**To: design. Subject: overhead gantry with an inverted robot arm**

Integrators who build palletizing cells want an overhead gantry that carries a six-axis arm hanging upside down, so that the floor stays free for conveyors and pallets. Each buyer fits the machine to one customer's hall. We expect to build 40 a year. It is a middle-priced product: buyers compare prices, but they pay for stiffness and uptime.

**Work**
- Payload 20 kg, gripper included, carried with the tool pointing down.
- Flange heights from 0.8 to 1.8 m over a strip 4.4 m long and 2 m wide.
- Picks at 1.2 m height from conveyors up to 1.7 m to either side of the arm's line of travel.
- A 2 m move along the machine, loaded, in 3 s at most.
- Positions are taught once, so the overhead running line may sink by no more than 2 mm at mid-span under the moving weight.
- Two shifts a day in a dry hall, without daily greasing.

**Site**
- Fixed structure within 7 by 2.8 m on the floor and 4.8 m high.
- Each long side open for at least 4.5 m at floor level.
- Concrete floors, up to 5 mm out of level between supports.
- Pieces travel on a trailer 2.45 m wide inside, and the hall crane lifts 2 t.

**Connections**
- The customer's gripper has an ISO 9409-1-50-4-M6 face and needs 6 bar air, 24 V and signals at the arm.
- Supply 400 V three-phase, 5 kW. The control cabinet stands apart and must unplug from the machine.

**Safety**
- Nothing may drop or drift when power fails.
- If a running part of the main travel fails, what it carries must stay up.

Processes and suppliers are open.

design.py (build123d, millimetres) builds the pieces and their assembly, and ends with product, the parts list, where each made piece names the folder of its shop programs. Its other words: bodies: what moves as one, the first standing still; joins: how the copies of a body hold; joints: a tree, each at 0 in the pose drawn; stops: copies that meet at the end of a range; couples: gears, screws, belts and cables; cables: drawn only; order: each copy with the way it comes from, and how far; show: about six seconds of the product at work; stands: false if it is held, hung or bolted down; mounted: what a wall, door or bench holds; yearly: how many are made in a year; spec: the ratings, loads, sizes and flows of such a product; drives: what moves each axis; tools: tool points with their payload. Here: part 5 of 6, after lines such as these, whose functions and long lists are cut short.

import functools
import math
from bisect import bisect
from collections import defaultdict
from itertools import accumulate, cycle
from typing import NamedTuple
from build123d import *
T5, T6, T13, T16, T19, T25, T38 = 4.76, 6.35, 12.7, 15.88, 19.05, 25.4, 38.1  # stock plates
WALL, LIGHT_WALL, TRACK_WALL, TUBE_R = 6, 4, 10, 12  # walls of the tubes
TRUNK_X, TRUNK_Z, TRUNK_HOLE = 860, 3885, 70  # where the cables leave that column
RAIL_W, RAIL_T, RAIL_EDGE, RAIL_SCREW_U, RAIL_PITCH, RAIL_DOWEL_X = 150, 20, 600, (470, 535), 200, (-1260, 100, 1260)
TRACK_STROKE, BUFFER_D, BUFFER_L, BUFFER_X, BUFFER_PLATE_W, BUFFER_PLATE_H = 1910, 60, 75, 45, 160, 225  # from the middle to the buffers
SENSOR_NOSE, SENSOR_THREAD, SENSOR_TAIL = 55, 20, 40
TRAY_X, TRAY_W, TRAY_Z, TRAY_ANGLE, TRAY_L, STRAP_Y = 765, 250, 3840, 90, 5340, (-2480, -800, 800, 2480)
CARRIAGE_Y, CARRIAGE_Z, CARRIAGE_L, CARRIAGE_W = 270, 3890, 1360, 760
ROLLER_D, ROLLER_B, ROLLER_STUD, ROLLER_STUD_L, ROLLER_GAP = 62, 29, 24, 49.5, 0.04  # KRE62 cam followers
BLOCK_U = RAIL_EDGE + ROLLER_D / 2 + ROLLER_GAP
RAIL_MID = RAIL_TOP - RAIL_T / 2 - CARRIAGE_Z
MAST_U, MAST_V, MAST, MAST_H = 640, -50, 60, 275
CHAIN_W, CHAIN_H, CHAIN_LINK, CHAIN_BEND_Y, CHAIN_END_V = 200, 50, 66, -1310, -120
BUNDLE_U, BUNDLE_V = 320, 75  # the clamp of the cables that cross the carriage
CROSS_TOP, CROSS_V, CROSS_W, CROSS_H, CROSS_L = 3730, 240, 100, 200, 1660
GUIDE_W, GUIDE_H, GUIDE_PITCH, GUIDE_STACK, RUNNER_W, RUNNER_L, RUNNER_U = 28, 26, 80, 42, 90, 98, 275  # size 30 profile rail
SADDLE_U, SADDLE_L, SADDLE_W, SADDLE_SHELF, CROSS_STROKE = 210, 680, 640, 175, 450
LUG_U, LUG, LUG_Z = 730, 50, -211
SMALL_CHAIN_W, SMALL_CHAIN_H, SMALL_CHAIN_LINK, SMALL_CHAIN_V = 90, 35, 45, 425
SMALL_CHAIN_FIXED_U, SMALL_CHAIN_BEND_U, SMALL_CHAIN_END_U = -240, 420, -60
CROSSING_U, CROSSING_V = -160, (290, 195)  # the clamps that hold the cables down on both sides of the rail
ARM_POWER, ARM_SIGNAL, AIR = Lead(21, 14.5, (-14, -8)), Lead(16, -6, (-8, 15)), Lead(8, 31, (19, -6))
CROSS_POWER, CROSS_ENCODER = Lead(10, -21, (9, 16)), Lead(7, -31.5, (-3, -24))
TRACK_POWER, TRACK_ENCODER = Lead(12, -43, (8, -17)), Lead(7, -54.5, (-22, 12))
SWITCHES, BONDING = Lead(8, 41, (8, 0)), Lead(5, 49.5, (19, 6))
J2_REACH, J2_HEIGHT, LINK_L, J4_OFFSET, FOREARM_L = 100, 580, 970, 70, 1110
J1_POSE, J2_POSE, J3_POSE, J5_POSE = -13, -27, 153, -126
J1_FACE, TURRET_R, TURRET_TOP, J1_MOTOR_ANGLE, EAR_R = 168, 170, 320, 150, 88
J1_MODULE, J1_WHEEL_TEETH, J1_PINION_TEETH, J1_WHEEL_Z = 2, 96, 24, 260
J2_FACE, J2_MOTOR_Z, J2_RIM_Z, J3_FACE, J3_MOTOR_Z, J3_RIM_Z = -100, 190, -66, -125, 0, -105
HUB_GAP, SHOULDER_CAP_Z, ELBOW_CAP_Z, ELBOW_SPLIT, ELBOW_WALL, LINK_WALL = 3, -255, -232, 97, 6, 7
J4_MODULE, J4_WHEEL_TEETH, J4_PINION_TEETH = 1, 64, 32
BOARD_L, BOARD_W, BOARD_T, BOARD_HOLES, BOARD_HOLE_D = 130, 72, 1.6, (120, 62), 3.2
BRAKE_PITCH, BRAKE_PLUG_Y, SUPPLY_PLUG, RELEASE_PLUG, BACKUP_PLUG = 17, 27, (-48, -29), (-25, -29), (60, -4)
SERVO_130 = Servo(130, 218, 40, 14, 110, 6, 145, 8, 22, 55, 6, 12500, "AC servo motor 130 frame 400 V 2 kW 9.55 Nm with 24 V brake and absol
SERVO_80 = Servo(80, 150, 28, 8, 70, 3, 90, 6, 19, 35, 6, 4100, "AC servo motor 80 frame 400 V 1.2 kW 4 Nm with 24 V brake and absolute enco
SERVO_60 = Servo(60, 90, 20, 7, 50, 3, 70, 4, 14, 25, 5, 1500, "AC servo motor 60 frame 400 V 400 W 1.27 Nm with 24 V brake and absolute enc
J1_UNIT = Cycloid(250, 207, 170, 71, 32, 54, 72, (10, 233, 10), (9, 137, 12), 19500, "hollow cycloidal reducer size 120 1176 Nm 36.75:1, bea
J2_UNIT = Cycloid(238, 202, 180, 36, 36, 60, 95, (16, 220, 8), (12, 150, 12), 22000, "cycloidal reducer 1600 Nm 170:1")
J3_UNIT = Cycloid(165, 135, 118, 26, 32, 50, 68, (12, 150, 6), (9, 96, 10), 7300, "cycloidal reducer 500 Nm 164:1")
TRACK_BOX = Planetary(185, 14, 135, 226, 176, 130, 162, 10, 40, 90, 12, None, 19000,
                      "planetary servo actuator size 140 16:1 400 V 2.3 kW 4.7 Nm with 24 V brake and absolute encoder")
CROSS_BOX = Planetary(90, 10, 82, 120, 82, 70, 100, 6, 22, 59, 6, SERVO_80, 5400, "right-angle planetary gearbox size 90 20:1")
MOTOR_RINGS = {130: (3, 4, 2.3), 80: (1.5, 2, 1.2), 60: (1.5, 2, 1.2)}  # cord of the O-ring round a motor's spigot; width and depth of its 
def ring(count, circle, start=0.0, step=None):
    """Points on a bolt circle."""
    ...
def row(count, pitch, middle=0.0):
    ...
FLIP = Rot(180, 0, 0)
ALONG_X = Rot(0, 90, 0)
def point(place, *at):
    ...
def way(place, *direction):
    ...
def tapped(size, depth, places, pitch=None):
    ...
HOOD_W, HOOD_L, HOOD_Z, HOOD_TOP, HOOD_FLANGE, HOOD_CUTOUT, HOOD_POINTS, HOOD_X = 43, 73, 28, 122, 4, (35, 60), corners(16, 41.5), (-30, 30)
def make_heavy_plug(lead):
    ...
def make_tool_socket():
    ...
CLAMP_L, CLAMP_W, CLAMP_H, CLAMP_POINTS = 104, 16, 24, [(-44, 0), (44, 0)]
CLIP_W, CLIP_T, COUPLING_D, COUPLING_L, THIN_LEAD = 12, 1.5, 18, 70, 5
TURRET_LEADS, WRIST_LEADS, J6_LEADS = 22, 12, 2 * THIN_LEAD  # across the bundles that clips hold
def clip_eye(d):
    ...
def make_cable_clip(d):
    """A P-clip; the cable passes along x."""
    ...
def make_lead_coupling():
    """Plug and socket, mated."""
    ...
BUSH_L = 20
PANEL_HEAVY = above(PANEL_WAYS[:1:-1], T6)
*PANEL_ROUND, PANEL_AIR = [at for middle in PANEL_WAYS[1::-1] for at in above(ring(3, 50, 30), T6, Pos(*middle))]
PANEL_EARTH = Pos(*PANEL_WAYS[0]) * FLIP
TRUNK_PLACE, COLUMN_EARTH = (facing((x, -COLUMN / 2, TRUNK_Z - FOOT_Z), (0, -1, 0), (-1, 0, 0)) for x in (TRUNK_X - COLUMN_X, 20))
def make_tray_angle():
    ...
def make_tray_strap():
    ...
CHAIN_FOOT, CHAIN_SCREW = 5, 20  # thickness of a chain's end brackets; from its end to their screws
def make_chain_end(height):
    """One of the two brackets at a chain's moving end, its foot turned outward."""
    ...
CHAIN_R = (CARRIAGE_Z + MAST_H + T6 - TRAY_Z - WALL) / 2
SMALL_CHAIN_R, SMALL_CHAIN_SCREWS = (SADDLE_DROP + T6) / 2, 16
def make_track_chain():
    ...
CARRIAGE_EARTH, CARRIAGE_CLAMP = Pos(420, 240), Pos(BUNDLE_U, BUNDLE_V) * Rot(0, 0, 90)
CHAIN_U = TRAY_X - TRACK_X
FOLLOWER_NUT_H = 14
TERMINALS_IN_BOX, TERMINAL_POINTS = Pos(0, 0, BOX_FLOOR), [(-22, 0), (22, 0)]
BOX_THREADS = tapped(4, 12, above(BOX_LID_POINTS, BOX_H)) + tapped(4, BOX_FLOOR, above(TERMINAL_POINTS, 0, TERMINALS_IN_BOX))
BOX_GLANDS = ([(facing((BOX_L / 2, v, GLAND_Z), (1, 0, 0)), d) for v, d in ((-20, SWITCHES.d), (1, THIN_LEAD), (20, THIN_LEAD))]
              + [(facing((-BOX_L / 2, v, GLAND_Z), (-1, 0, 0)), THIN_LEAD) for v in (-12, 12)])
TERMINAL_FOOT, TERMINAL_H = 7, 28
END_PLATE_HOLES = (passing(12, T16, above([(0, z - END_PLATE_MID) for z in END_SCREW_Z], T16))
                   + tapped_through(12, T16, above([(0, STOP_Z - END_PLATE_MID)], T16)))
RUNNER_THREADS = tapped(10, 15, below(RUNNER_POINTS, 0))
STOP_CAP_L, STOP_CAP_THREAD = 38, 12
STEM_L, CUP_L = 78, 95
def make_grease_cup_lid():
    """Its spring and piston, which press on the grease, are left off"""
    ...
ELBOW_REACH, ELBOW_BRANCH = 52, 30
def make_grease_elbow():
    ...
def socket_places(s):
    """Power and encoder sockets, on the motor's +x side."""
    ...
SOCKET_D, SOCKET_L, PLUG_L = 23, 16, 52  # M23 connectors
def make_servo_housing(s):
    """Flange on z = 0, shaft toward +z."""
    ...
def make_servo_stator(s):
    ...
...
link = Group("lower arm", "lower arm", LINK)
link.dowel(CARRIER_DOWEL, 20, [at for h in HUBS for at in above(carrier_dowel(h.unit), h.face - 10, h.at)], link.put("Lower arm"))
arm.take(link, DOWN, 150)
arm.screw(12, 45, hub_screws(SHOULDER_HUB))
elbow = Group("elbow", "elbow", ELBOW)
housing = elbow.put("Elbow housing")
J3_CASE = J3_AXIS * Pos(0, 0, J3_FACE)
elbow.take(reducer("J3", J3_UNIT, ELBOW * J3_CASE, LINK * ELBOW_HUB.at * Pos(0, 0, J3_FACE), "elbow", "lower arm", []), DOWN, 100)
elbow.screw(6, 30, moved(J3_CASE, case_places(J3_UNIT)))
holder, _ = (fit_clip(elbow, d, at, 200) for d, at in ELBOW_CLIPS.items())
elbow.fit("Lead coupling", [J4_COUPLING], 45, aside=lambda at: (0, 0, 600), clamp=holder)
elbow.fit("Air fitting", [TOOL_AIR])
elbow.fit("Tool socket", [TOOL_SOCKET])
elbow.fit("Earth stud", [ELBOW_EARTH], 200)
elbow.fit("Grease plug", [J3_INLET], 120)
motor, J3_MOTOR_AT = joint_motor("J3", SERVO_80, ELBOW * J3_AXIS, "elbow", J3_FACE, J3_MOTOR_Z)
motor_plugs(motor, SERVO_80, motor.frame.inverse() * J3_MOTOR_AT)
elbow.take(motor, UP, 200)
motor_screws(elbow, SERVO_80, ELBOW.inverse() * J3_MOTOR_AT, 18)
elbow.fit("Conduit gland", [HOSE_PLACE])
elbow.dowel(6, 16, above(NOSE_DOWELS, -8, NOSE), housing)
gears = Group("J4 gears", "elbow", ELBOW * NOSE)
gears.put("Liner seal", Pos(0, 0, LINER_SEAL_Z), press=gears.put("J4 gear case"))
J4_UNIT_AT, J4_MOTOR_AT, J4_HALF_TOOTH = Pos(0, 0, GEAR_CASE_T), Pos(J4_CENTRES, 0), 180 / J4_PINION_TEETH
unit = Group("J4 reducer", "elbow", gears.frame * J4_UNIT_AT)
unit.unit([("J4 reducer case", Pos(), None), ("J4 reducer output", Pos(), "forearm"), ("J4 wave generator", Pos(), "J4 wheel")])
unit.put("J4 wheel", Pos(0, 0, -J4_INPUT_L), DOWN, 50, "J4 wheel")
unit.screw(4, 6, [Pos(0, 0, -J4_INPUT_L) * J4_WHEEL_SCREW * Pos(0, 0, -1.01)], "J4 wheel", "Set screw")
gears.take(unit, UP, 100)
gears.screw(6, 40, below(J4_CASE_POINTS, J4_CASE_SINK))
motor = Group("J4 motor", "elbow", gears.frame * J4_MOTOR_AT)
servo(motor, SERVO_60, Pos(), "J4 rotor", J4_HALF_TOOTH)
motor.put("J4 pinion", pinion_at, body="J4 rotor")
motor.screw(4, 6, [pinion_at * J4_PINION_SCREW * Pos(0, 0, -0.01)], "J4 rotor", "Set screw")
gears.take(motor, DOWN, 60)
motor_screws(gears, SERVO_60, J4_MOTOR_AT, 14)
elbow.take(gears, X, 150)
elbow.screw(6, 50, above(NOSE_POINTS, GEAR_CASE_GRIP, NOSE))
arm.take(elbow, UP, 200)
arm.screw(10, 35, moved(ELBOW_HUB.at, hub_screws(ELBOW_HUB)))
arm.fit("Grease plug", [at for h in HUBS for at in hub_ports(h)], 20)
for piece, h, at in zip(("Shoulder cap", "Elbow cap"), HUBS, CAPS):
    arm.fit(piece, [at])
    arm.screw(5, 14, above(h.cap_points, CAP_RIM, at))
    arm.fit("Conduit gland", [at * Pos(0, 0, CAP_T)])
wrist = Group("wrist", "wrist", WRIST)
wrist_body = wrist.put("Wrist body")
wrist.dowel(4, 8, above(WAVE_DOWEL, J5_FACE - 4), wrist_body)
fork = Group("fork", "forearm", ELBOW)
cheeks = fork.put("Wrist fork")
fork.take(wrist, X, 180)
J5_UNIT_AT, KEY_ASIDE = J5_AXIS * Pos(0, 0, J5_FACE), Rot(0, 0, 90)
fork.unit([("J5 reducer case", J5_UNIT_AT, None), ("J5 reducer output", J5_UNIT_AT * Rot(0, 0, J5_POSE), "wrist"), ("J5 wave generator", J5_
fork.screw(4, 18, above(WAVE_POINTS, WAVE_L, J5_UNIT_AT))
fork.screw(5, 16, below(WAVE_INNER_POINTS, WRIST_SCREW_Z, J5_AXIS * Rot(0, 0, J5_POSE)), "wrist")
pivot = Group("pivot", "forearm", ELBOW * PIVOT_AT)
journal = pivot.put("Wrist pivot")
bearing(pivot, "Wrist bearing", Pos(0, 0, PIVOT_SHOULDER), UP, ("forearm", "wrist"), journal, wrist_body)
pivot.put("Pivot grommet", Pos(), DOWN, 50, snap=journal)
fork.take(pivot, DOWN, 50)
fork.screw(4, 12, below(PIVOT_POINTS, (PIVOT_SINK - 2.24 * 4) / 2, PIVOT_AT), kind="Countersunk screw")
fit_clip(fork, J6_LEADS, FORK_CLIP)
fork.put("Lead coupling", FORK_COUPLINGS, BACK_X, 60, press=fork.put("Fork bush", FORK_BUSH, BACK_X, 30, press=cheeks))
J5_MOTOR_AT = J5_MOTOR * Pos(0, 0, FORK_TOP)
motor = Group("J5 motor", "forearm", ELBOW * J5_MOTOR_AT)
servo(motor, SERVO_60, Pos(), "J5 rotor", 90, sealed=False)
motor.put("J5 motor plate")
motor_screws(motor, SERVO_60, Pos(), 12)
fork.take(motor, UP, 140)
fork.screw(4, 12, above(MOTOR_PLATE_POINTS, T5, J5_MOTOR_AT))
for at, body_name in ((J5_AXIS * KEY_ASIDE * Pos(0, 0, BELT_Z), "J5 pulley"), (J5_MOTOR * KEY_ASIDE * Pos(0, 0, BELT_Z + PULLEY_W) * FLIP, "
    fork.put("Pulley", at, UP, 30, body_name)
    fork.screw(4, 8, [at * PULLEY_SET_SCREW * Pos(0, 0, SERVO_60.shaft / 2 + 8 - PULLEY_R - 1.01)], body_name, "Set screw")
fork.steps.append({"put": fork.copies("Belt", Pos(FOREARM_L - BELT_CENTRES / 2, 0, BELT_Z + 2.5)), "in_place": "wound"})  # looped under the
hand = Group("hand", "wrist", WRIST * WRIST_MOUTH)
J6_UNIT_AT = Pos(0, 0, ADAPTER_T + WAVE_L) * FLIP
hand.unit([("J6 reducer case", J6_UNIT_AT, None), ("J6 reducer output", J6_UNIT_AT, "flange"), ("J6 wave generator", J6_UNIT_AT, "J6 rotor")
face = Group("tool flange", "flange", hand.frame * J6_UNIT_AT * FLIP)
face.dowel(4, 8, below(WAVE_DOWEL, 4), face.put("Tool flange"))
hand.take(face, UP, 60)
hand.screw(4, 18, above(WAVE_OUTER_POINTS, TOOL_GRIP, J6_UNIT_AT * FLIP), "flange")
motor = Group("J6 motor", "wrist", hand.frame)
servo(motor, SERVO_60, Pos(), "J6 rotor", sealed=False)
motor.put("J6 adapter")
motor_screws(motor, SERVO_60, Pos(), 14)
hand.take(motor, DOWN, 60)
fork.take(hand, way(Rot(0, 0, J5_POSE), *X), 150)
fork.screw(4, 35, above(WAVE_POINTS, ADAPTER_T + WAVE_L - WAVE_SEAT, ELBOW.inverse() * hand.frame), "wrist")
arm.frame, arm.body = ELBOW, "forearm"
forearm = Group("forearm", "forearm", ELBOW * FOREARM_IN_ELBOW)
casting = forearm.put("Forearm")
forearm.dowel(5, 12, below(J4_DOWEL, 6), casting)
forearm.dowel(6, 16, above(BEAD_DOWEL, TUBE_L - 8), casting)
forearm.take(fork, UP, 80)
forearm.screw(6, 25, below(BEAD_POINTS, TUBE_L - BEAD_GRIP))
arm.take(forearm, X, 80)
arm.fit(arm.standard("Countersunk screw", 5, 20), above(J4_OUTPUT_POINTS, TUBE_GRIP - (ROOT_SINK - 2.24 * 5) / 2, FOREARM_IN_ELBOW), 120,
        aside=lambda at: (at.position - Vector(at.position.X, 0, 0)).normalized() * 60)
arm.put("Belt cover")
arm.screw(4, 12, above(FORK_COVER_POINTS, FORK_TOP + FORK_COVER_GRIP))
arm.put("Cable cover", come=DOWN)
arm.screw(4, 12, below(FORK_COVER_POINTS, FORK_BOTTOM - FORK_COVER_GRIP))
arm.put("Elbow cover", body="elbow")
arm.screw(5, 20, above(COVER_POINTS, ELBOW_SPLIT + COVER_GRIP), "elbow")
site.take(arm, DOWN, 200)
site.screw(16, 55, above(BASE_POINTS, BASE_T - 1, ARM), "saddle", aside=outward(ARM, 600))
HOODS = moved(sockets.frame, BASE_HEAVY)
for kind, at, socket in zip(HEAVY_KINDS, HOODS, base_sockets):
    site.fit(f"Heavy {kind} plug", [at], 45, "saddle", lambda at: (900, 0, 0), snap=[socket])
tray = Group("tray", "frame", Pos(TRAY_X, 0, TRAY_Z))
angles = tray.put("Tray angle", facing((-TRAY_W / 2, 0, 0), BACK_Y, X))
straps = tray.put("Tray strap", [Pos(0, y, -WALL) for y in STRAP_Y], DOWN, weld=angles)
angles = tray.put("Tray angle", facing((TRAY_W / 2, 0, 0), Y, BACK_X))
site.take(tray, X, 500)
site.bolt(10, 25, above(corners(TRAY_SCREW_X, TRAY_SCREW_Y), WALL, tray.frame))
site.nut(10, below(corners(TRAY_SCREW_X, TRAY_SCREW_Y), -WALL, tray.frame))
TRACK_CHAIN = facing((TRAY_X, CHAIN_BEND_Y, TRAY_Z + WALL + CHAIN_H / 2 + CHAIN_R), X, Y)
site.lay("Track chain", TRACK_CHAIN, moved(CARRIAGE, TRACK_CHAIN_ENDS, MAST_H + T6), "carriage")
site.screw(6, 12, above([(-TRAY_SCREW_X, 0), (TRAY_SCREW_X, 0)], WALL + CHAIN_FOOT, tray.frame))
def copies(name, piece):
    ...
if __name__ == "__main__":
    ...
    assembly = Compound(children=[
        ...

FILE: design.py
        *copies("J1 reducer spur", make_cycloid_spur(J1_UNIT)),  # J1 reducer spur
        *copies("J1 reducer sun", make_j1_sun()),  # J1 reducer sun
        *copies("J1 O-ring", make_o_ring(J1_UNIT)),  # J1 O-ring
        *copies("J1 wheel", make_j1_wheel()),  # J1 wheel
        *copies("Turret skirt", make_turret_skirt()),  # Turret skirt
        *copies("Stop dog", make_stop_dog()),  # Stop dog
        *copies("Dog buffer", make_dog_buffer()),  # Dog buffer
        *copies("Stop stud", make_stop_stud()),  # Stop stud
        *copies("Servo 130 housing", make_servo_housing(SERVO_130)),  # Servo 130 housing
        *copies("Servo 130 stator", make_servo_stator(SERVO_130)),  # Servo 130 stator
        *copies("Servo 130 brake", make_servo_brake(SERVO_130)),  # Servo 130 brake
        *copies("Servo 130 encoder", make_servo_encoder(SERVO_130)),  # Servo 130 encoder
        *copies("Servo 130 rotor", make_servo_rotor(SERVO_130)),  # Servo 130 rotor
        *copies("Servo 130 seal", make_servo_seal(SERVO_130)),  # Servo 130 seal
        *copies("J1 pinion", make_j1_pinion()),  # J1 pinion
        *copies("Grease elbow", make_grease_elbow()),  # Grease elbow
        *copies("Grease cup lid", make_grease_cup_lid()),  # Grease cup lid
        *copies("Arm base", make_arm_base()),  # Arm base
        *copies("Cable tube", make_cable_tube()),  # Cable tube
        *copies("Tube liner", make_tube_liner()),  # Tube liner
        *copies("Harness bush", make_harness_bush()),  # Harness bush
        *copies("J1 stop", make_j1_stop()),  # J1 stop
        *copies("Socket plate", make_socket_plate()),  # Socket plate
        *copies("Heavy signal plug", make_heavy_plug(ARM_SIGNAL)),  # Heavy signal plug
        *copies("Heavy power plug", make_heavy_plug(ARM_POWER)),  # Heavy power plug
        *copies("Service cover", make_service_cover()),  # Service cover
        *copies("Board spacer", make_board_spacer()),  # Board spacer
        *copies("J2 reducer case", make_cycloid_case(J2_UNIT)),  # J2 reducer case
        *copies("J2 reducer seal", make_cycloid_seal(J2_UNIT)),  # J2 reducer seal
        *copies("J2 reducer carrier", make_cycloid_carrier(J2_UNIT)),  # J2 reducer carrier
        *copies("J2 reducer spur", make_cycloid_spur(J2_UNIT)),  # J2 reducer spur
        *copies("J2 O-ring", make_o_ring(J2_UNIT)),  # J2 O-ring
        *copies("J2 reducer input", make_cycloid_input(J2_UNIT, SERVO_130, J2_MOTOR_Z - J2_FACE)),  # J2 reducer input
        *copies("Lower arm", make_lower_arm()),  # Lower arm
        *copies("Elbow housing", make_elbow_housing()),  # Elbow housing
        *copies("J3 reducer case", make_cycloid_case(J3_UNIT)),  # J3 reducer case
        *copies("J3 reducer seal", make_cycloid_seal(J3_UNIT)),  # J3 reducer seal
        *copies("J3 reducer carrier", make_cycloid_carrier(J3_UNIT)),  # J3 reducer carrier
        *copies("J3 reducer spur", make_cycloid_spur(J3_UNIT)),  # J3 reducer spur
        *copies("J3 O-ring", make_o_ring(J3_UNIT)),  # J3 O-ring
        *copies("Servo 80 seal", make_servo_seal(SERVO_80)),  # Servo 80 seal
        *copies("J3 reducer input", make_cycloid_input(J3_UNIT, SERVO_80, J3_MOTOR_Z - J3_FACE)),  # J3 reducer input
        *copies("Conduit gland", make_conduit_gland()),  # Conduit gland
        *copies("Tool socket", make_tool_socket()),  # Tool socket
        *copies("Lead coupling", make_lead_coupling()),  # Lead coupling
        *copies("Cable clip 10", make_cable_clip(J6_LEADS)),  # Cable clip 10
        *copies("Cable clip 12", make_cable_clip(WRIST_LEADS)),  # Cable clip 12
        *copies("Cable clip 18", make_cable_clip(COUPLING_D)),  # Cable clip 18
        *copies("Cable clip 22", make_cable_clip(TURRET_LEADS)),  # Cable clip 22
        *copies("J4 gear case", make_j4_gear_case()),  # J4 gear case
        *copies("Liner seal", make_liner_seal()),  # Liner seal
        *copies("J4 reducer case", make_j4_case()),  # J4 reducer case
        *copies("J4 reducer output", make_j4_output()),  # J4 reducer output
        *copies("J4 wave generator", make_j4_wave_generator()),  # J4 wave generator
        *copies("J4 wheel", make_j4_wheel()),  # J4 wheel
        *copies("Servo 60 housing", make_servo_housing(SERVO_60)),  # Servo 60 housing
        *copies("Servo 60 stator", make_servo_stator(SERVO_60)),  # Servo 60 stator
        *copies("Servo 60 brake", make_servo_brake(SERVO_60)),  # Servo 60 brake
        *copies("Servo 60 encoder", make_servo_encoder(SERVO_60)),  # Servo 60 encoder
        *copies("Servo 60 rotor", make_servo_rotor(SERVO_60)),  # Servo 60 rotor
        *copies("Servo 60 seal", make_servo_seal(SERVO_60)),  # Servo 60 seal
        *copies("J4 pinion", make_j4_pinion()),  # J4 pinion
        *copies("Shoulder cap", make_shoulder_cap()),  # Shoulder cap
        *copies("Elbow cap", make_elbow_cap()),  # Elbow cap
        *copies("Wrist body", make_wrist_body()),  # Wrist body
        *copies("Wrist bearing inner ring", make_bearing_inner(*WRIST_BEARING)),  # Wrist bearing inner ring
        *copies("Wrist bearing outer ring", make_bearing_outer(*WRIST_BEARING)),  # Wrist bearing outer ring
        *copies("Wrist fork", make_wrist_fork()),  # Wrist fork
        *copies("Fork bush", make_fork_bush()),  # Fork bush
        *copies("J5 reducer case", make_wave_case()),  # J5 reducer case
        *copies("J5 reducer output", make_wave_output()),  # J5 reducer output
        *copies("J5 wave generator", make_j5_wave_generator()),  # J5 wave generator
        *copies("Wrist pivot", make_wrist_pivot()),  # Wrist pivot
        *copies("Pivot grommet", make_pivot_grommet()),  # Pivot grommet
        *copies("J5 motor plate", make_j5_motor_plate()),  # J5 motor plate
        *copies("Pulley", make_pulley()),  # Pulley
        *copies("Belt", make_belt()),  # Belt
        *copies("J6 reducer case", make_wave_case()),  # J6 reducer case
        *copies("J6 reducer output", make_wave_output()),  # J6 reducer output
        *copies("J6 wave generator", make_j6_wave_generator()),  # J6 wave generator
        *copies("Tool flange", make_tool_flange()),  # Tool flange
        *copies("J6 adapter", make_j6_adapter()),  # J6 adapter
        *copies("Forearm", make_forearm()),  # Forearm
        *copies("Belt cover", make_belt_cover()),  # Belt cover
        *copies("Cable cover", make_cable_cover()),  # Cable cover
        *copies("Elbow cover", make_elbow_cover()),  # Elbow cover
        *copies("Tray angle", make_tray_angle()),  # Tray angle
        *copies("Tray strap", make_tray_strap()),  # Tray strap
        *copies("Track chain", make_track_chain()),  # Track chain
        *copies("Track chain end", make_chain_end(CHAIN_H)),  # Track chain end
        *copies("Bolt M8x50", make_hex_bolt(8, 50)),  # Bolt M8x50
        *copies("Bolt M10x25", make_hex_bolt(10, 25)),  # Bolt M10x25
        *copies("Bolt M12x30", make_hex_bolt(12, 30)),  # Bolt M12x30
        *copies("Bolt M12x40", make_hex_bolt(12, 40)),  # Bolt M12x40
        *copies("Bolt M12x120", make_hex_bolt(12, 120)),  # Bolt M12x120
        *copies("Bolt M20x65", make_hex_bolt(20, 65)),  # Bolt M20x65
        *copies("Bolt M20x90", make_hex_bolt(20, 90)),  # Bolt M20x90
        *copies("Cap screw M3x8", make_cap_screw(3, 8)),  # Cap screw M3x8
        *copies("Cap screw M4x10", make_cap_screw(4, 10)),  # Cap screw M4x10
        *copies("Cap screw M4x12", make_cap_screw(4, 12)),  # Cap screw M4x12
        *copies("Cap screw M4x14", make_cap_screw(4, 14)),  # Cap screw M4x14
        *copies("Cap screw M4x18", make_cap_screw(4, 18)),  # Cap screw M4x18
        *copies("Cap screw M4x35", make_cap_screw(4, 35)),  # Cap screw M4x35
        *copies("Cap screw M5x12", make_cap_screw(5, 12)),  # Cap screw M5x12
        *copies("Cap screw M5x14", make_cap_screw(5, 14)),  # Cap screw M5x14
        *copies("Cap screw M5x16", make_cap_screw(5, 16)),  # Cap screw M5x16
        *copies("Cap screw M5x20", make_cap_screw(5, 20)),  # Cap screw M5x20
        *copies("Cap screw M5x35", make_cap_screw(5, 35)),  # Cap screw M5x35
        *copies("Cap screw M6x12", make_cap_screw(6, 12)),  # Cap screw M6x12
        *copies("Cap screw M6x18", make_cap_screw(6, 18)),  # Cap screw M6x18
        *copies("Cap screw M6x20", make_cap_screw(6, 20)),  # Cap screw M6x20
        *copies("Cap screw M6x25", make_cap_screw(6, 25)),  # Cap screw M6x25
        *copies("Cap screw M6x30", make_cap_screw(6, 30)),  # Cap screw M6x30
        *copies("Cap screw M6x40", make_cap_screw(6, 40)),  # Cap screw M6x40
        *copies("Cap screw M6x50", make_cap_screw(6, 50)),  # Cap screw M6x50
        *copies("Cap screw M8x20", make_cap_screw(8, 20)),  # Cap screw M8x20
        *copies("Cap screw M8x25", make_cap_screw(8, 25)),  # Cap screw M8x25
        *copies("Cap screw M8x30", make_cap_screw(8, 30)),  # Cap screw M8x30
        *copies("Cap screw M8x35", make_cap_screw(8, 35)),  # Cap screw M8x35
        *copies("Cap screw M8x55", make_cap_screw(8, 55)),  # Cap screw M8x55
        *copies("Cap screw M8x100", make_cap_screw(8, 100)),  # Cap screw M8x100
        *copies("Cap screw M10x25", make_cap_screw(10, 25)),  # Cap screw M10x25
        *copies("Cap screw M10x35", make_cap_screw(10, 35)),  # Cap screw M10x35
        *copies("Cap screw M10x40", make_cap_screw(10, 40)),  # Cap screw M10x40
        *copies("Cap screw M12x30", make_cap_screw(12, 30)),  # Cap screw M12x30
        *copies("Cap screw M12x35", make_cap_screw(12, 35)),  # Cap screw M12x35
        *copies("Cap screw M12x40", make_cap_screw(12, 40)),  # Cap screw M12x40
        *copies("Cap screw M12x45", make_cap_screw(12, 45)),  # Cap screw M12x45
        *copies("Cap screw M12x55", make_cap_screw(12, 55)),  # Cap screw M12x55
        *copies("Cap screw M12x80", make_cap_screw(12, 80)),  # Cap screw M12x80
        *copies("Cap screw M16x55", make_cap_screw(16, 55)),  # Cap screw M16x55
        *copies("Countersunk screw M4x12", make_countersunk_screw(4, 12)),  # Countersunk screw M4x12
        *copies("Countersunk screw M5x20", make_countersunk_screw(5, 20)),  # Countersunk screw M5x20
        *copies("Dowel 4x8", make_dowel(4, 8)),  # Dowel 4x8
        *copies("Dowel 5x12", make_dowel(5, 12)),  # Dowel 5x12
        *copies("Dowel 6x16", make_dowel(6, 16)),  # Dowel 6x16
        *copies("Dowel 8x20", make_dowel(8, 20)),  # Dowel 8x20
        *copies("Dowel 8x40", make_dowel(8, 40)),  # Dowel 8x40
        *copies("Dowel 10x24", make_dowel(10, 24)),  # Dowel 10x24
        *copies("Dowel 10x30", make_dowel(10, 30)),  # Dowel 10x30
        *copies("Dowel 12x24", make_dowel(12, 24)),  # Dowel 12x24
        *copies("Nut M8", make_nut(8)),  # Nut M8
        *copies("Nut M10", make_nut(10)),  # Nut M10
        *copies("Nut M12", make_nut(12)),  # Nut M12
        *copies("Nut M20", make_nut(20)),  # Nut M20
        *copies("Set screw M4x6", make_set_screw(4, 6)),  # Set screw M4x6
        *copies("Set screw M4x8", make_set_screw(4, 8)),  # Set screw M4x8
        *copies("Set screw M6x8", make_set_screw(6, 8)),  # Set screw M6x8
        *copies("Set screw M16x35", make_set_screw(16, 35)),  # Set screw M16x35
        *copies("Washer M8", make_washer(8)),  # Washer M8
        *copies("Washer M10", make_washer(10)),  # Washer M10
        *copies("Washer M12", make_washer(12)),  # Washer M12
    ])

# ================================================================ pieces
BLUE, ORANGE, BLACK, BRIGHT = "#1283d6 paint", "#f2480f paint", "black paint", "zinc steel"
STEEL, ALLOY, CAST_ALLOY, IRON, GEAR_STEEL = "mild steel S235", "aluminium 6061-T6", "aluminium A356", "ductile iron", "case-hardening steel 16MnCr5"
STOP_STEEL = "alloy steel 42CrMo4"  # bought quenched and tempered
MADE = {
    (STEEL, BLUE): """Floor plate, Sole plate, Foot flange, Column, Cable column, Column shaft, Column extension, Splice plate, Cap plate, Foot gusset, Small gusset,
        Tray bracket, Spine, Track tie, Track beam, Rail pad, Rack pad, Slow cam, Limit cam, Buffer pad, End beam, Beam lid, Beam gusset,
        Corner gusset, Buffer flange, Buffer plate, Buffer rib, Tray angle, Tray strap, Carriage plate, Post, Post flange, Riser, Drive shelf, Adjuster block,
        Chain mast, Chain arm, Drive plate, Cross beam, Cross tie, Cross beam lid, Cross rail pad, Post pad, Chain tongue, End plate, Saddle, Arm pad,
        Drive spacer, Cross drive plate, Catch hook, Switch lug, Striker, Runner pad, Connector panel""",
    (STEEL, "blackened steel"): "Track pinion washer, Cross pinion washer",
    (STEEL, BRIGHT): "Socket plate, J5 motor plate, J1 stop",
    (STEEL, BLACK): "Service cover",
    (STOP_STEEL, BRIGHT): "Stop dog",
    ("steel C45", "blackened steel"): "Right roller block, Left roller block, Rack",
    ("steel C45", BRIGHT): "Stop stud",
    ("steel C45", "steel"): "Cable tube, Wrist pivot, Tool flange",
    (GEAR_STEEL, "steel"): "Track pinion, Cross pinion, J1 wheel, J1 pinion, J4 wheel, J4 pinion",
    (IRON, BLACK): "Arm base",
    (IRON, ORANGE): "Turret, Shoulder, Lower arm",
    (CAST_ALLOY, ORANGE): "Elbow housing, Elbow cover, Forearm, Wrist fork, Wrist body",
    (ALLOY, ORANGE): "Turret skirt, Shoulder cap, Elbow cap, J4 gear case, J6 adapter",
    ("PA12", ORANGE): "Belt cover, Cable cover",
    ("FR4", "green"): "Brake board",
}
pieces = {name.strip(): {"folder": name.strip().lower().replace(" ", "_"), "material": material, "finish": finish}
          for (material, finish), names in MADE.items() for name in names.split(",")}

pieces |= {name: {"bought": standard} for name, standard in FASTENERS.items()}
for name in ("Bolt M20x90", "Nut M20"):
    pieces[name]["finish"] = "blackened steel"


def female(holes):
    return [{"male": False, "d": h.d, "pitch": h.pitch, "from": point(h.at, 0, 0, 0), "to": point(h.at, 0, 0, -h.depth)} for h in holes if h.kind == "tap"]


def male(d, pitch, z0, z1):
    return [{"male": True, "d": d, "pitch": pitch, "from": [0, 0, z0], "to": [0, 0, z1]}]


def nut_thread(d, pitch, depth, at):
    return female(tapped(d, depth, [at], pitch))


def buy(piece, name, finish, material, grams, threads=()):
    pieces[piece] = {"bought": name, "finish": finish, "material": material, "grams": round(grams)} | ({"threads": list(threads)} if threads else {})


def socket_threads(places):
    return [thread | {"male": True} for thread in female(tapped(SOCKET_D, SOCKET_L, moved(Pos(), places, SOCKET_L), 1))]


pieces["End plate"]["threads"] = female(END_PLATE_HOLES)
for s in (SERVO_130, SERVO_80, SERVO_60):
    for part, finish, material, share in (("housing", BLACK, "aluminium", 0.2), ("stator", "copper", "steel", 0.42), ("rotor", "steel", "steel", 0.22),
                                          ("brake", "steel", "steel", 0.13), ("encoder", "black plastic", "plastic", 0.03)):
        buy(f"Servo {s.side} {part}", s.name, finish, material, share * s.grams, socket_threads(socket_places(s)) if part == "housing" and s is not SERVO_60 else ())
    buy(f"Servo {s.side} seal", f"O-ring {s.pilot} x {MOTOR_RINGS[s.side][0]} NBR 70", "black rubber", "rubber NBR", s.pilot / 40)
for part, finish, material, share, threads in (("case", "aluminium", "steel", 0.5, socket_threads(ACTUATOR_SOCKETS)), ("output", "steel", "steel", 0.22, female(output_threads(TRACK_BOX))),
                                               ("stator", "copper", "steel", 0.13, ()), ("rotor", "steel", "steel", 0.08, ()), ("brake", "steel", "steel", 0.06, ()),
                                               ("encoder", "black plastic", "plastic", 0.01, ())):
    buy(f"Track actuator {part}", TRACK_BOX.name, finish, material, share * TRACK_BOX.grams, threads)
buy("Cross gearbox case", CROSS_BOX.name, "aluminium", "steel", 0.65 * CROSS_BOX.grams, female(gearbox_threads(CROSS_BOX)))
buy("Cross gearbox output", CROSS_BOX.name, "steel", "steel", 0.32 * CROSS_BOX.grams, female(output_threads(CROSS_BOX)))
buy("Cross gearbox input", CROSS_BOX.name, "steel", "steel", 0.03 * CROSS_BOX.grams)
for axis, u, input_threads in (("J1", J1_UNIT, SUN_THREADS), ("J2", J2_UNIT, sleeve_threads(SERVO_130, J2_MOTOR_Z - J2_FACE)), ("J3", J3_UNIT, sleeve_threads(SERVO_80, J3_MOTOR_Z - J3_FACE))):
    buy(f"{axis} reducer case", u.name, "blackened steel", "steel", 0.3 * u.grams)
    buy(f"{axis} reducer carrier", u.name, "steel", "steel", 0.62 * u.grams, female(carrier_threads(u)))
    buy(f"{axis} reducer spur", u.name, "steel", "steel", 0.012 * u.grams)
    buy(f"{axis} reducer seal", u.name, "black rubber", "rubber NBR", 0.004 * u.grams)
    buy(f"{axis} reducer {'sun' if u is J1_UNIT else 'input'}", u.name, "steel", "steel", 0.04 * u.grams, female(input_threads))
    buy(f"{axis} O-ring", f"O-ring {u.body - 1.8 * CORD:.0f} x {CORD} NBR 70", "black rubber", "rubber NBR", u.body / 36)
HOLLOW_WAVE, WAVE = "hollow strain wave reducer size 32 50:1 with crossed roller bearing", "sealed strain wave reducer size 20 80:1 with crossed roller bearing"
buy("J4 reducer case", HOLLOW_WAVE, "steel", "steel", 1900, female(J4_CASE_THREADS))
buy("J4 reducer output", HOLLOW_WAVE, "steel", "steel", 1900, female(J4_OUTPUT_THREADS))
buy("J4 wave generator", HOLLOW_WAVE, "steel", "steel", 500)
for axis, finish in (("J5", "steel"), ("J6", ORANGE)):
    buy(f"{axis} reducer case", WAVE, finish, "steel", 450)
    buy(f"{axis} reducer output", WAVE, "steel", "steel", 420, female(WAVE_THREADS))
    buy(f"{axis} wave generator", WAVE, "steel", "steel", 110)
for piece, name, grams in (("J1 bearing", "ball bearing 61815 75 x 95 x 10", 150), ("Wrist bearing", "ball bearing 61806-2RS 30 x 42 x 7", 26)):
    buy(f"{piece} inner ring", name, "steel", "steel", grams / 2)
    buy(f"{piece} outer ring", name, "steel", "steel", grams / 2)
buy("Tube seal", "rotary shaft seal 56 x 72 x 8 NBR", "black rubber", "rubber NBR", 25)
buy("Liner seal", "rotary shaft seal 30 x 42 x 7 NBR", "black rubber", "rubber NBR", 10)
buy("Pivot grommet", "rubber cable sleeve 20 x 24 x 26 with two lips", "black rubber", "rubber NBR", 5)
buy("Trunk grommet", f"rubber grommet for a {TRUNK_HOLE} mm hole in {WALL} mm plate", "black rubber", "rubber EPDM", 12)
buy("Harness bush", f"slit rubber cable bush {CABLE_TUBE_BORE} x {BUSH_L} with five holes", "black rubber", "rubber NBR", 28)
buy("Fork bush", f"slit rubber cable bush {FORK_TUNNEL} x {BUSH_L} with two holes", "black rubber", "rubber NBR", 32)
buy("Tube liner", "flanged polyurethane sleeve 46 x 50 x 133, 90 Shore A", "black rubber", "rubber", 52)
buy("Dog buffer", "polyurethane tube spring 26 x 38 x 29, 90 Shore A", "black rubber", "rubber", 20)
buy("Cable clamp", "two-part strain relief block for five cables", "black plastic", "PA6", 32)
for d in (J6_LEADS, WRIST_LEADS, COUPLING_D, TURRET_LEADS):
    buy(f"Cable clip {d}", f"cable P-clip {d} mm for M5", "black plastic", "PA6", 2)
buy("Earth stud", "earth stud M6 with toothed washer, ring terminal and nut", "brass", "brass", 8, male(6, 1, 0, -6))
buy("Pulley", "timing pulley 24 teeth 5M, bore 14 with keyway", "aluminium", "aluminium", 35, female(PULLEY_THREADS))
buy("Belt", "timing belt 460-5M-9", "black rubber", "rubber", 15)
buy("Anchor", "chemical anchor M20 with washer and nut", BRIGHT, "steel", 220)
buy("Track rail", "hardened flat guideway 150 x 20 x 2600, ground, with pin holes and matched ends", "blackened steel", "steel", 60700)
buy("Cam follower", "eccentric cam follower KRE62 sealed, stud M24 x 1.5", "blackened steel", "steel", 820, male(ROLLER_STUD, 1.5, -23, -ROLLER_STUD_L))
buy("Follower nut", "all-metal lock nut M24 x 1.5", BRIGHT, "steel", 70, nut_thread(ROLLER_STUD, 1.5, FOLLOWER_NUT_H, FLIP))
buy("Cross rail", "profile rail size 30 x 1600", "steel", "steel", 7200)
buy("Runner block", "flanged ball runner block size 30 with wipers", "steel", "steel", 1090, female(RUNNER_THREADS))
buy("Buffer", "polyurethane buffer 60 x 75 with M12 stud", "#c81e1e rubber", "rubber", 240, male(12, 1.75, 0, -36))
buy("Stop cap", "polyurethane buffer 30 x 38 with M12 nut", "black rubber", "rubber", 35, nut_thread(12, 1.75, STOP_CAP_THREAD, Pos(0, 0, STOP_CAP_L)))
buy("Proximity switch", "inductive proximity switch M18 24 V, 8 mm", "nickel", "brass", 60, male(18, 1, 0, -SENSOR_THREAD))
for piece, name, grams, end_grams in (("Track chain", "energy chain 200 x 50, bend radius 160, with strain relief at both ends", 6500, 20),
                                      ("Cross chain", "energy chain 90 x 35, bend radius 138, with strain relief at both ends", 1400, 12)):
    buy(piece, name, "black plastic", "PA6-GF30", grams)
    buy(f"{piece} end", name, "black plastic", "PA6-GF30", end_grams)
buy("Junction box", "die-cast junction box 130 x 90 x 64 IP65 with cable glands", "grey paint", "aluminium", 480, female(BOX_THREADS))
buy("Junction lid", "lid of die-cast junction box 130 x 90", "grey paint", "aluminium", 125)
buy("Terminal block", "terminal block 8 ways 60 V 6 A, screw mounted", "grey plastic", "PA6", 45)
buy("Board spacer", "hexagon spacer M3 x 10, male and female", "brass", "brass", 2, male(3, 0.5, 0, -4.5) + nut_thread(3, 0.5, 7, Pos(0, 0, BOARD_SPACER)))
for piece, poles in (("Trunk socket", "6 poles 630 V 28 A"), ("Signal socket", "12 poles 60 V 7 A")):
    buy(piece, f"keyed round panel socket M25, {poles}", "nickel", "zinc", 90, male(25, 1.5, 0, -9) + male(30, 2, 26, 10))
buy("Socket cap", "screw cap for round panel socket", "black plastic", "PA6", 10, nut_thread(30, 2, 15, Pos(0, 0, 12) * FLIP))
for kind, poles in zip(HEAVY_KINDS, ("42 poles and earth 250 V 10 A", "18 poles and earth 500 V 16 A")):
    buy(f"Heavy {kind} socket", f"heavy-duty connector size 10B, bulkhead housing with crimp insert, {poles}", "grey paint", "aluminium", 190)
    buy(f"Heavy {kind} plug", f"heavy-duty connector size 10B, top-entry hood with gland and crimp insert, {poles}", "grey paint", "aluminium", 280)
buy("Heavy lid", "protective cover for heavy-duty connector size 10B", "grey plastic", "PA6", 35)
buy("Lead coupling", "keyed in-line hybrid servo connector M17, plug and socket, 4 poles 630 V 7 A and 8 poles 60 V", "nickel", "zinc", 75)
buy("Tool socket", "keyed M12 panel socket 8 poles 30 V 2 A, thread M16", "nickel", "brass", 20, male(16, 1.5, 0, -8))
buy("Air fitting", "bulkhead push-in union for 8 mm air hose, M12", "nickel", "brass", 18, male(12, 1.5, 0, -8))
buy("Motor plug", "keyed M23 servo plug", "black plastic", "zinc", 70, nut_thread(SOCKET_D, 1, SOCKET_L - 3, Pos(0, 0, 4) * FLIP))
buy("Conduit gland", "conduit gland M36 for 24 mm conduit", "black plastic", "PA6", 30, male(GLAND_D, 1.5, 0, -10))
buy("Grease plug", "hexagon socket plug DIN 906 M12 x 1.5", BRIGHT, "steel", 6, male(12, 1.5, 0, -8))
buy("Grease stem", "lubricator support adapter M12", BRIGHT, "steel", 420, male(12, 1.75, 0, -10) + nut_thread(24, 1.5, 12, Pos(0, 0, STEM_L)))
buy("Grease cup", "grease cartridge 120 cm3", "#e8b818 plastic", "plastic", 170, male(24, 1.5, 0, -10) + nut_thread(36, 1.5, 6, Pos(0, 0, CUP_L)))
buy("Grease cup lid", "spring drive for grease cartridge, 0.3 bar", "black plastic", "plastic", 45, male(36, 1.5, 0, -6))
buy("Lubricator drive", "lubricator drive with its own battery", "black plastic", "plastic", 210, male(36, 1.5, 0, -6))
buy("Grease elbow", "elbow fitting M12", BRIGHT, "steel", 300, male(12, 1.75, 0, -9) + nut_thread(12, 1.75, 12, Pos(ELBOW_BRANCH, 0, ELBOW_REACH) * ALONG_X))


# ================================================================ axes
def hinge(name, on, moves, at, span=None):
    return {"name": name, "type": "hinge", "on": on, "moves": moves, "at": point(at, 0, 0, 0), "axis": way(at)} | ({"range": span} if span else {})


def from_pose(low, high, pose):
    return [low - pose, high - pose]


TRACK_RANGE, CROSS_RANGE = from_pose(-TRACK_STROKE, TRACK_STROKE, CARRIAGE_Y), from_pose(-CROSS_STROKE, CROSS_STROKE, SADDLE_U)
J4_AXIS, J6_AXIS = ELBOW * NOSE, WRIST * WRIST_MOUTH

# The slides' ranges run from buffer to buffer; the controller works 160 mm inside them on the track and 70 mm on the cross slide, clear of the limit switches.
# Each hinge is mastered by a pin or gauge in its two 4 mm holes, and each slide on the edge at which its limit switch trips.
# The controller's zones, which keep the folded arm off itself and off the cross slide, aren't in these ranges
joints = [
    {"name": "track", "type": "slide", "on": "frame", "moves": "carriage", "at": point(CARRIAGE, 0, 0, RAIL_MID), "axis": Y, "range": TRACK_RANGE},
    {"name": "cross", "type": "slide", "on": "carriage", "moves": "saddle", "at": point(SADDLE, 0, 0, GUIDE_STACK / 2), "axis": X, "range": CROSS_RANGE},
    hinge("J1", "saddle", "turret", TURRET * J1_CASE, from_pose(-170, 170, J1_POSE)),
    hinge("J2", "turret", "lower arm", SHOULDER * J2_CASE, from_pose(-120, 140, J2_POSE)),
    hinge("J3", "lower arm", "elbow", ELBOW * J3_CASE, from_pose(-5, 175, J3_POSE)),
    hinge("J4", "elbow", "forearm", J4_AXIS * J4_UNIT_AT, [-360, 360]),
    hinge("J5", "forearm", "wrist", ELBOW * J5_AXIS, from_pose(-135, 135, J5_POSE)),
    hinge("J6", "wrist", "flange", J6_AXIS * J6_UNIT_AT * FLIP, [-360, 360]),
    *[hinge(name, on, name, at) for name, on, at in (
        ("track pinion", "carriage", CARRIAGE * TRACK_DRIVE), ("track rotor", "carriage", CARRIAGE * TRACK_DRIVE * Pos(0, 0, ACTUATOR_STACK[1])),
        ("cross pinion", "saddle", CROSS * CROSS_BOX_AT), ("cross rotor", "saddle", CROSS_MOTOR),
        ("J1 wheel", "turret", TURRET * Pos(0, 0, J1_BEARING_Z)), ("J1 rotor", "turret", TURRET * J1_MOTOR_AT * FLIP),
        ("J2 rotor", "turret", J2_MOTOR_AT * FLIP), ("J3 rotor", "elbow", J3_MOTOR_AT * FLIP),
        ("J4 wheel", "elbow", J4_AXIS * J4_UNIT_AT), ("J4 rotor", "elbow", J4_AXIS * J4_MOTOR_AT),
        ("J5 pulley", "forearm", ELBOW * J5_UNIT_AT), ("J5 rotor", "forearm", ELBOW * J5_MOTOR_AT), ("J6 rotor", "wrist", J6_AXIS))],
]


def geared(follows, drive, ratio, a, b, **how):
    return {"follows": follows, "drive": drive, "ratio": ratio, "between": [a + "-1", b if b[-1].isdigit() else b + "-1"], **how}


couples = [
    {"follows": "track pinion", "drive": "track", "ratio": -math.degrees(1 / TRACK_RADIUS), "between": ["Track pinion-1", "Rack-2"]},
    geared("track rotor", "track pinion", 16, "Track actuator rotor", "Track actuator output", unit=True),
    geared("cross pinion", "cross", math.degrees(1 / CROSS_RADIUS), "Cross pinion", "Rack-5"),
    geared("cross rotor", "cross pinion", 20, "Cross gearbox input", "Cross gearbox output", unit=True),
    geared("J1 wheel", "J1", 36.75, "J1 reducer sun", "J1 reducer carrier", unit=True),
    geared("J1 rotor", "J1 wheel", -J1_WHEEL_TEETH / J1_PINION_TEETH, "J1 pinion", "J1 wheel"),
    geared("J2 rotor", "J2", 170, "J2 reducer input", "J2 reducer carrier", unit=True),
    geared("J3 rotor", "J3", -164, "J3 reducer input", "J3 reducer carrier", unit=True),
    geared("J4 wheel", "J4", -50, "J4 wave generator", "J4 reducer output", unit=True),
    geared("J4 rotor", "J4 wheel", -J4_WHEEL_TEETH / J4_PINION_TEETH, "J4 pinion", "J4 wheel"),
    geared("J5 pulley", "J5", -80, "J5 wave generator", "J5 reducer output", unit=True),
    {"follows": "J5 rotor", "drive": "J5 pulley", "between": ["Pulley-2", "Pulley-1"], "belt": "Belt-1"},
    geared("J6 rotor", "J6", -80, "J6 wave generator", "J6 reducer output", unit=True),
]
# Rated and peak output, N or N m: the lower of the reducer's rating and what the motor gives after the gearing's losses; then speed.
RATINGS = {"track": (1700, 4500, 1250), "cross": (2400, 5000, 470), "J1": (1120, 2940, 120), "J2": (1380, 3900, 104), "J3": (500, 1250, 138),
           "J4": (88, 216, 168), "J5": (44, 96, 270), "J6": (44, 96, 337)}
drives = [{"joint": axis, "by": MOTORS[f"{axis} rotor"], "rated": rated, "peak": peak, "speed": speed, "brake": True} for axis, (rated, peak, speed) in RATINGS.items()]


# ================================================================ cables
# The cabinet stands apart; its cables plug into the panel on the far right column, whose sockets are drawn capped. No 400 V core has a terminal in the machine:
#   each runs from a crimp contact to a crimp contact, in a cable and a connector that carry no signal below 24 V.
# Rails: 400 V three-phase from the mains through a 16 A breaker and two contactors to eight servo drivers; 24 V, 6 A, for the brakes, through a contactor that opens
#   whenever the drivers are off; 24 V, 2 A, for switches and gripper; 5 V, 0.2 A, from each driver for its encoder; 3.6 V from the 2.4 Ah lithium cell on the brake board,
#   which keeps the count of the arm's encoders for a year and a half without mains. The slides' encoders have their cells in the cabinet.
# Motors, each on its own driver:
#   track: driver 1, 5 A rated and 15 A peak, by a 12 mm cable (4 x 1.5 mm2 and the brake's pair) from its own round socket, through the track chain;
#   cross: driver 2, 3 A and 9 A, by a 10 mm cable (4 x 1 mm2 and the brake's pair), through both chains;
#   J1 to J6: drivers 3 to 8, by the 21 mm arm cable (19 x 1.5 mm2, screened) between two heavy-duty connectors of 18 poles and earth, through both chains. From the base:
#     J1, J2: 5 A and 15 A, by 10 mm leads through the tube of J1;
#     J3: 3 A and 9 A, and J4 to J6: 1.2 A and 3.6 A, by loose cores through the conduit. In the elbow they are sleeved into two leads a motor, for power and brake and
#     for the encoder; those of J4 to J6 (5 mm, cores of 0.25 mm2) end in couplings, J4's in the elbow, the others in the fork, behind the hollow J4.
# Brakes: 24 V, 0.3 to 0.7 A, in each motor's power lead. Track and cross are switched by their drivers, over varistors; J1 to J6 by the brake board in the arm's base,
#   which fuses each at 1 A, clamps its coil at 40 V so that it closes in 30 ms, and reports a coil that is held on with its release line low.
# Encoders: a serial pair and 5 V from each driver; the slides' by 7 mm cables of their own, the arm's by the 16 mm signal cable (42 cores) between two heavy-duty connectors.
#   That cable also brings the brakes' 24 V, the six release lines, the check line, and the gripper's eight cores, which end in the socket on the elbow.
#   It is a hybrid cable, as is its lead from the cabinet: 2 x 1.5 mm2 for the brakes' 24 V, 12 x 0.5 mm2 for the encoders' 5 V, and 28 x 0.25 mm2.
# Air, 6 bar, for the gripper: an 8 mm hose from the panel through both chains, the base and the conduit to the union on the elbow.
# Sensors: four inductive switches, 24 V, by the junction box and an 8 mm cable. The slow switch lets the track run at 500 mm/s at most, or stops it;
#   the track's limit switch and the cross slide's two stop their drives and latch.
# Earth: a core of every power cable, with a wire from it to a stud of its own on panel, column, carriage, arm base and elbow.
# Stop: the two-channel stop button at the cabinet drops a safety relay. The drivers brake along their ramps and close the brakes; 0.5 s later both contactors
#   and that of the brakes open (stop category 1).
def leg(body, frame, *stations):
    """Points of a cable on one body, each as x, y, z and its way."""
    return [[body, point(frame, *s[:3]), way(frame, *Vector(s[3]).normalized())] for s in stations]


def cable(d, *legs, finish="black rubber"):
    return {"d": d, "finish": finish, "through": [station for part in legs for station in part]}


def plug_ends(at, sockets):
    """Where the leads of a motor enter its plugs, and the way into them."""
    return [(*point(at * place, 0, 0, PLUG_L - 12), way(at * place, *DOWN)) for place in sockets]


def through_chain(chain, radius, z, fixed, moving, bodies, side):
    """From a chain's fixed end, round its bend, to its moving end; side is -1 if the fixed run is the lower one."""
    return (leg(bodies[0], chain, (fixed, side * radius, z, BACK_X), (0, side * radius, z, BACK_X), (-radius, 0, z, (0, -side, 0)), (0, -side * radius, z, X))
            + leg(bodies[1], chain, (moving, -side * radius, z, X)))


def terminal(x, y, come):
    return leg("carriage", CARRIAGE * BOX * TERMINALS_IN_BOX, (x, y, TERMINAL_H, come))


def plugged(body, end, straight=25):
    return leg(body, WORLD, (*(Vector(end[:3]) - Vector(end[3]) * straight), end[3]), end)


def on_stud(body, stud):
    return leg(body, stud, (24, 0, 12, (-1, 0, -0.4)), (5, 0, 5, (-1, 0, -0.2)))


def up_the_column(socket, x, y):
    """From the back of a place on the panel, and out through the grommet."""
    across, up, _ = socket.position
    return (leg("frame", panel.frame, (across, up, -3, DOWN), (across, up, -20, DOWN), (across, up + 120, up / 3 - 145, Y))
            + leg("frame", CABLE_COLUMN * TRUNK_PLACE, (x, y + 400, -100 + y, BACK_Y), (x, y + 90, -100 + y, BACK_Y), (x, y, -12, UP), (x, y, 8, UP)))


def to_carriage(lead, socket):
    """Up the column, along the tray, through the track chain, and down beside the rail."""
    lane, v, high = lead.lane, BUNDLE_V + lead.lane, MAST_H + T6 + CHAIN_H / 2
    return (up_the_column(socket, *lead.exit) + leg("frame", WORLD, *[(TRAY_X + 63 + lane, y, TRAY_Z + WALL + lead.d / 2 + 0.5, BACK_Y) for y in (2300, 400)])
            + through_chain(TRACK_CHAIN, CHAIN_R, 20 + lane, CHAIN_SCREW - CHAIN_BEND_Y, CARRIAGE_Y + CHAIN_END_V - CHAIN_BEND_Y, ("frame", "carriage"), -1)
            + leg("carriage", CARRIAGE, (CHAIN_U + 20 + lane, BUNDLE_V - 150, high, Y), (CHAIN_U - 130, v, high, BACK_X), (CHAIN_U - 215, v, high - 85, DOWN),
                  (CHAIN_U - 215, v, CLAMP_H / 2 + 85, DOWN), (CHAIN_U - 300, v, CLAMP_H / 2, BACK_X)))


def to_saddle(lead, socket):
    """On through the carriage's clamp and window, the cross chain, and the two clamps that hold it down under the rail."""
    lane, v, low = lead.lane, BUNDLE_V + lead.lane, CLAMP_H / 2
    return (to_carriage(lead, socket)
            + leg("carriage", CARRIAGE, (BUNDLE_U, v, low, BACK_X), (90, v, low, BACK_X), (-110, v + 25, -65 - lane / 2, (-1, 0.4, -0.3)), (-235, 215, -74 - lane, (-1, 1, 0)),
                  (-316, 335, -84 - lane, (0, 1, -0.35)))
            + through_chain(CROSS * CROSS_CHAIN, SMALL_CHAIN_R, -lane, SMALL_CHAIN_BEND_U - SMALL_CHAIN_FIXED_U, SMALL_CHAIN_BEND_U - SADDLE_U - SMALL_CHAIN_END_U, ("carriage", "saddle"), 1)
            + leg("saddle", SADDLE, *[(CROSSING_U + lane, at, low, BACK_Y) for at in (SMALL_CHAIN_V - 100, CROSSING_V[1] - CLAMP_W / 2)]))


WORLD, EARTH_WIRE = Pos(), "#a8c020 plastic"
GLANDS = [CARRIAGE * BOX * at for at, _ in BOX_GLANDS]
cables = []
for lead, socket, hood, loop in zip((ARM_SIGNAL, ARM_POWER), PANEL_HEAVY, HOODS, (((-152, 85, 62, (0.35, -0.75, 0.6)), (-82, 20, 118, (0.93, -0.37, 0))),
                                                                                   ((-118, 100, 62, (0.55, -0.55, 0.63)), (-31, 32, 129, (0.88, -0.47, 0))))):
    cables.append(cable(lead.d, to_saddle(lead, socket), leg("saddle", SADDLE, *loop), leg("saddle", hood, (0, 0, HOOD_TOP, DOWN), (0, 0, HOOD_TOP - 58, DOWN))))
cables.append(cable(AIR.d, to_saddle(AIR, PANEL_AIR), leg("saddle", SADDLE, (-70, 110, 34, (0.8, -0.6, 0.1))), leg("saddle", sockets.frame * BASE_AIR, (0, 0, 62, DOWN), (0, 0, 5, DOWN)),
                    finish="blue plastic"))
for lead, socket, end in zip((CROSS_POWER, CROSS_ENCODER), PANEL_ROUND[1:4:2], plug_ends(CROSS_MOTOR, socket_places(SERVO_80))):
    cables.append(cable(lead.d, to_saddle(lead, socket), plugged("saddle", end, 55)))
for lead, socket, end, u in zip((TRACK_POWER, TRACK_ENCODER), PANEL_ROUND[0:3:2], plug_ends(CARRIAGE * TRACK_DRIVE, ACTUATOR_SOCKETS)[::-1], (205, 230)):
    cables.append(cable(lead.d, to_carriage(lead, socket),
                        leg("carriage", CARRIAGE, (440, BUNDLE_V + lead.lane, CLAMP_H / 2, BACK_X), (u, -135, 8, (0, -1, -0.25)), (u, -290, -60, (0, -1, -0.25)), (u - 110, -490, -110, (-0.3, -1, -0.4))),
                        plugged("carriage", end, 20)))
cables.append(cable(SWITCHES.d, to_carriage(SWITCHES, PANEL_ROUND[4]), leg("carriage", GLANDS[0], (0, 0, 40, DOWN), (0, 0, -5, DOWN)), terminal(12, -6, (-1, 0.4, -0.6))))
cables.append(cable(BONDING.d, to_carriage(BONDING, PANEL_EARTH), on_stud("carriage", CARRIAGE * CARRIAGE_EARTH), finish=EARTH_WIRE))
for lug, gland in zip(TRACK_SWITCHES, GLANDS[1:]):  # the track's switches: down the hook, and in under the rail
    _, v, z = lug.position
    side, u, lane = math.copysign(1, v), BLOCK_U + 45, RAIL_EDGE - 30
    along = [(lane, -80, 5, Y), (lane - 30, BUNDLE_V, 45, (-0.3, 1, 0))] * (side < 0)
    cables.append(cable(THIN_LEAD, leg("carriage", CARRIAGE * lug, (0, 0, SENSOR_TAIL, UP)),
                        leg("carriage", CARRIAGE, (u, v, z - 30, DOWN), (u, v, 60, DOWN), (u - 50, v, 10, BACK_X), (lane, v - 60 * side, 5, (0, -side, 0)), *along),
                        leg("carriage", gland, (0, 0, 150, DOWN), (0, 0, -5, DOWN)), terminal(8 - 4 * side, 6, (-1, -0.3 - 0.3 * side, -0.5))))
for lug, gland, end in zip(LUGS, GLANDS[:2:-1], (-1, 1)):  # the cross slide's switches, tied along the beam
    u, v, along = 30 + 20 * end, CROSS_V - CROSS_W / 2 - 6, (end, 0, 0)
    cables.append(cable(THIN_LEAD, terminal(-12, -6 * end, (-1, -0.2 * end, 0.5)), leg("carriage", gland, (0, 0, -5, UP), (0, 0, 25, UP)),
                        leg("carriage", CARRIAGE, (u, v, -T25, DOWN)),
                        leg("carriage", CROSS, (u + 90 * end, v, -20, along), ((LUG_U - 110) * end, v, -20, along)), leg("carriage", CROSS * lug, (0, 0, SENSOR_TAIL, DOWN))))


def behind(kind, y):
    """The back of the insert in one of the base's sockets."""
    return leg("saddle", HOODS[HEAVY_KINDS.index(kind)], (0, y, -12, DOWN))


def into_bush(at):
    return leg("saddle", ARM * TUBE_AT, (*at, 0, UP))


def up_the_tube(at):
    """Gripped by the bush, and free to twist from there to the turret's clip or the shoulder's gland."""
    return into_bush(at) + leg("saddle", ARM * TUBE_AT, (*at, BUSH_L, UP)) + leg("turret", TURRET, (*at, TURRET_TOP + 3, UP))


(_, IN_CONDUIT), *MOTOR_LEADS = J1_HARNESS
BIG_MOTOR_ENDS = [end for at in (TURRET * J1_MOTOR_AT, J2_MOTOR_AT) for end in plug_ends(at, socket_places(SERVO_130))]
for k, ((d, at), (y, z), end) in enumerate(zip(MOTOR_LEADS, ((5.5, 0), (0, -7), (-5.5, 0), (0, 7)), BIG_MOTOR_ENDS)):
    n = 12 - 8 * k
    cables.append(cable(d, behind(HEAVY_KINDS[1 - k % 2], n), up_the_tube(at), leg("turret", TURRET, (-42, 0.3 * at[1] - 16, 350 + 6 * k, (-1, -0.65, 0))),
                        leg("turret", TURRET * TURRET_CLIP * clip_eye(TURRET_LEADS), (CLIP_W / 2, y, z, BACK_X), (-CLIP_W / 2, y, z, BACK_X)),
                        leg("turret", TURRET, (-225, 60, 400 + n, (0, 1, 0.15)), (-130, 215, 400 + n, (1, 0.4, 0))), plugged("turret", end)))
BEND = 3.1 * CONDUIT_D
cables.append(cable(CONDUIT_D, behind("power", -14), up_the_tube(IN_CONDUIT),  # the cores of J3 to J6 and of the gripper, and the air hose, fill under half of the conduit
                    leg("turret", TURRET, (-60, -30, 400, (-1, -0.6, 0.4)), (-95, -180, 450, (0.3, -1, 0.2))),
                    leg("lower arm", LINK, (-BEND, -20, SHOULDER_CAP_Z - 25 - BEND, (1, 0.3, 0)), (0, 0, SHOULDER_CAP_Z - 25, UP), (0, 0, SHOULDER_CAP_Z, UP), (110, 10, -175, X),
                        (400, 25, -255, X), (620, 20, -245, (1, 0, 0.1)), (LINK_L - BEND - 10, 0, -163, X), (LINK_L, 0, ELBOW_CAP_Z - 8, DOWN), (LINK_L, 0, ELBOW_CAP_Z - 27, DOWN)),
                    leg("elbow", ELBOW * HOSE_PLACE, (0, 0, 140, DOWN), (0, 0, -10, DOWN))))
cables.append(cable(10, behind("signal", 20), into_bush(IN_CONDUIT)))
cables.append(cable(AIR.d, leg("saddle", sockets.frame * BASE_AIR, (0, 0, -3, DOWN)), into_bush(IN_CONDUIT), finish="blue plastic"))
BRAKE_PLUGS = [(x, BRAKE_PLUG_Y) for x in row(6, BRAKE_PITCH)]
for plug, end in zip((SUPPLY_PLUG, RELEASE_PLUG, BACKUP_PLUG, *BRAKE_PLUGS), (behind("signal", -22), behind("signal", -16), behind("signal", 26), into_bush(MOTOR_LEADS[0][1]),
                                                                              into_bush(MOTOR_LEADS[2][1]), *[into_bush(IN_CONDUIT)] * 4)):
    end = [[body, at, [-v for v in come]] for body, at, come in end] if plug not in BRAKE_PLUGS else end
    cables.append(cable(3, leg("saddle", hatch.frame * BOARD_AT, (*plug, BOARD_T, UP), (*plug, BOARD_T + 22, UP)), end))


def from_conduit(angle):
    """Where a lead leaves the conduit, in the elbow's gland."""
    at = ring(1, 13, angle)[0]
    return leg("elbow", ELBOW * HOSE_PLACE, (*at, -10, DOWN), (*at, -26, DOWN))


def coupled(body, coupling, side, come):
    return leg(body, coupling, (side * THIN_LEAD / 2, 0, come * (COUPLING_L / 2 - 10), UP))


for d, end, angle in zip((8, 6), plug_ends(J3_MOTOR_AT, socket_places(SERVO_80)), (-90, -140)):
    cables.append(cable(d, from_conduit(angle), leg("elbow", ELBOW, (30, -30, 20, BACK_X), (-125, 5, 40, (-1, 0.7, 0.3))), plugged("elbow", end, 15)))
for d, angle, outlet, finish in ((AIR.d, 90, TOOL_AIR, "blue plastic"), (6, 130, TOOL_SOCKET, "black rubber")):
    cables.append(cable(d, from_conduit(angle), leg("elbow", ELBOW, (40, -42, outlet.position.Z, BACK_X), (-90, -38, outlet.position.Z, BACK_X)),
                        leg("elbow", ELBOW * outlet, (0, 0, -24, UP), (0, 0, -3, UP)), finish=finish))
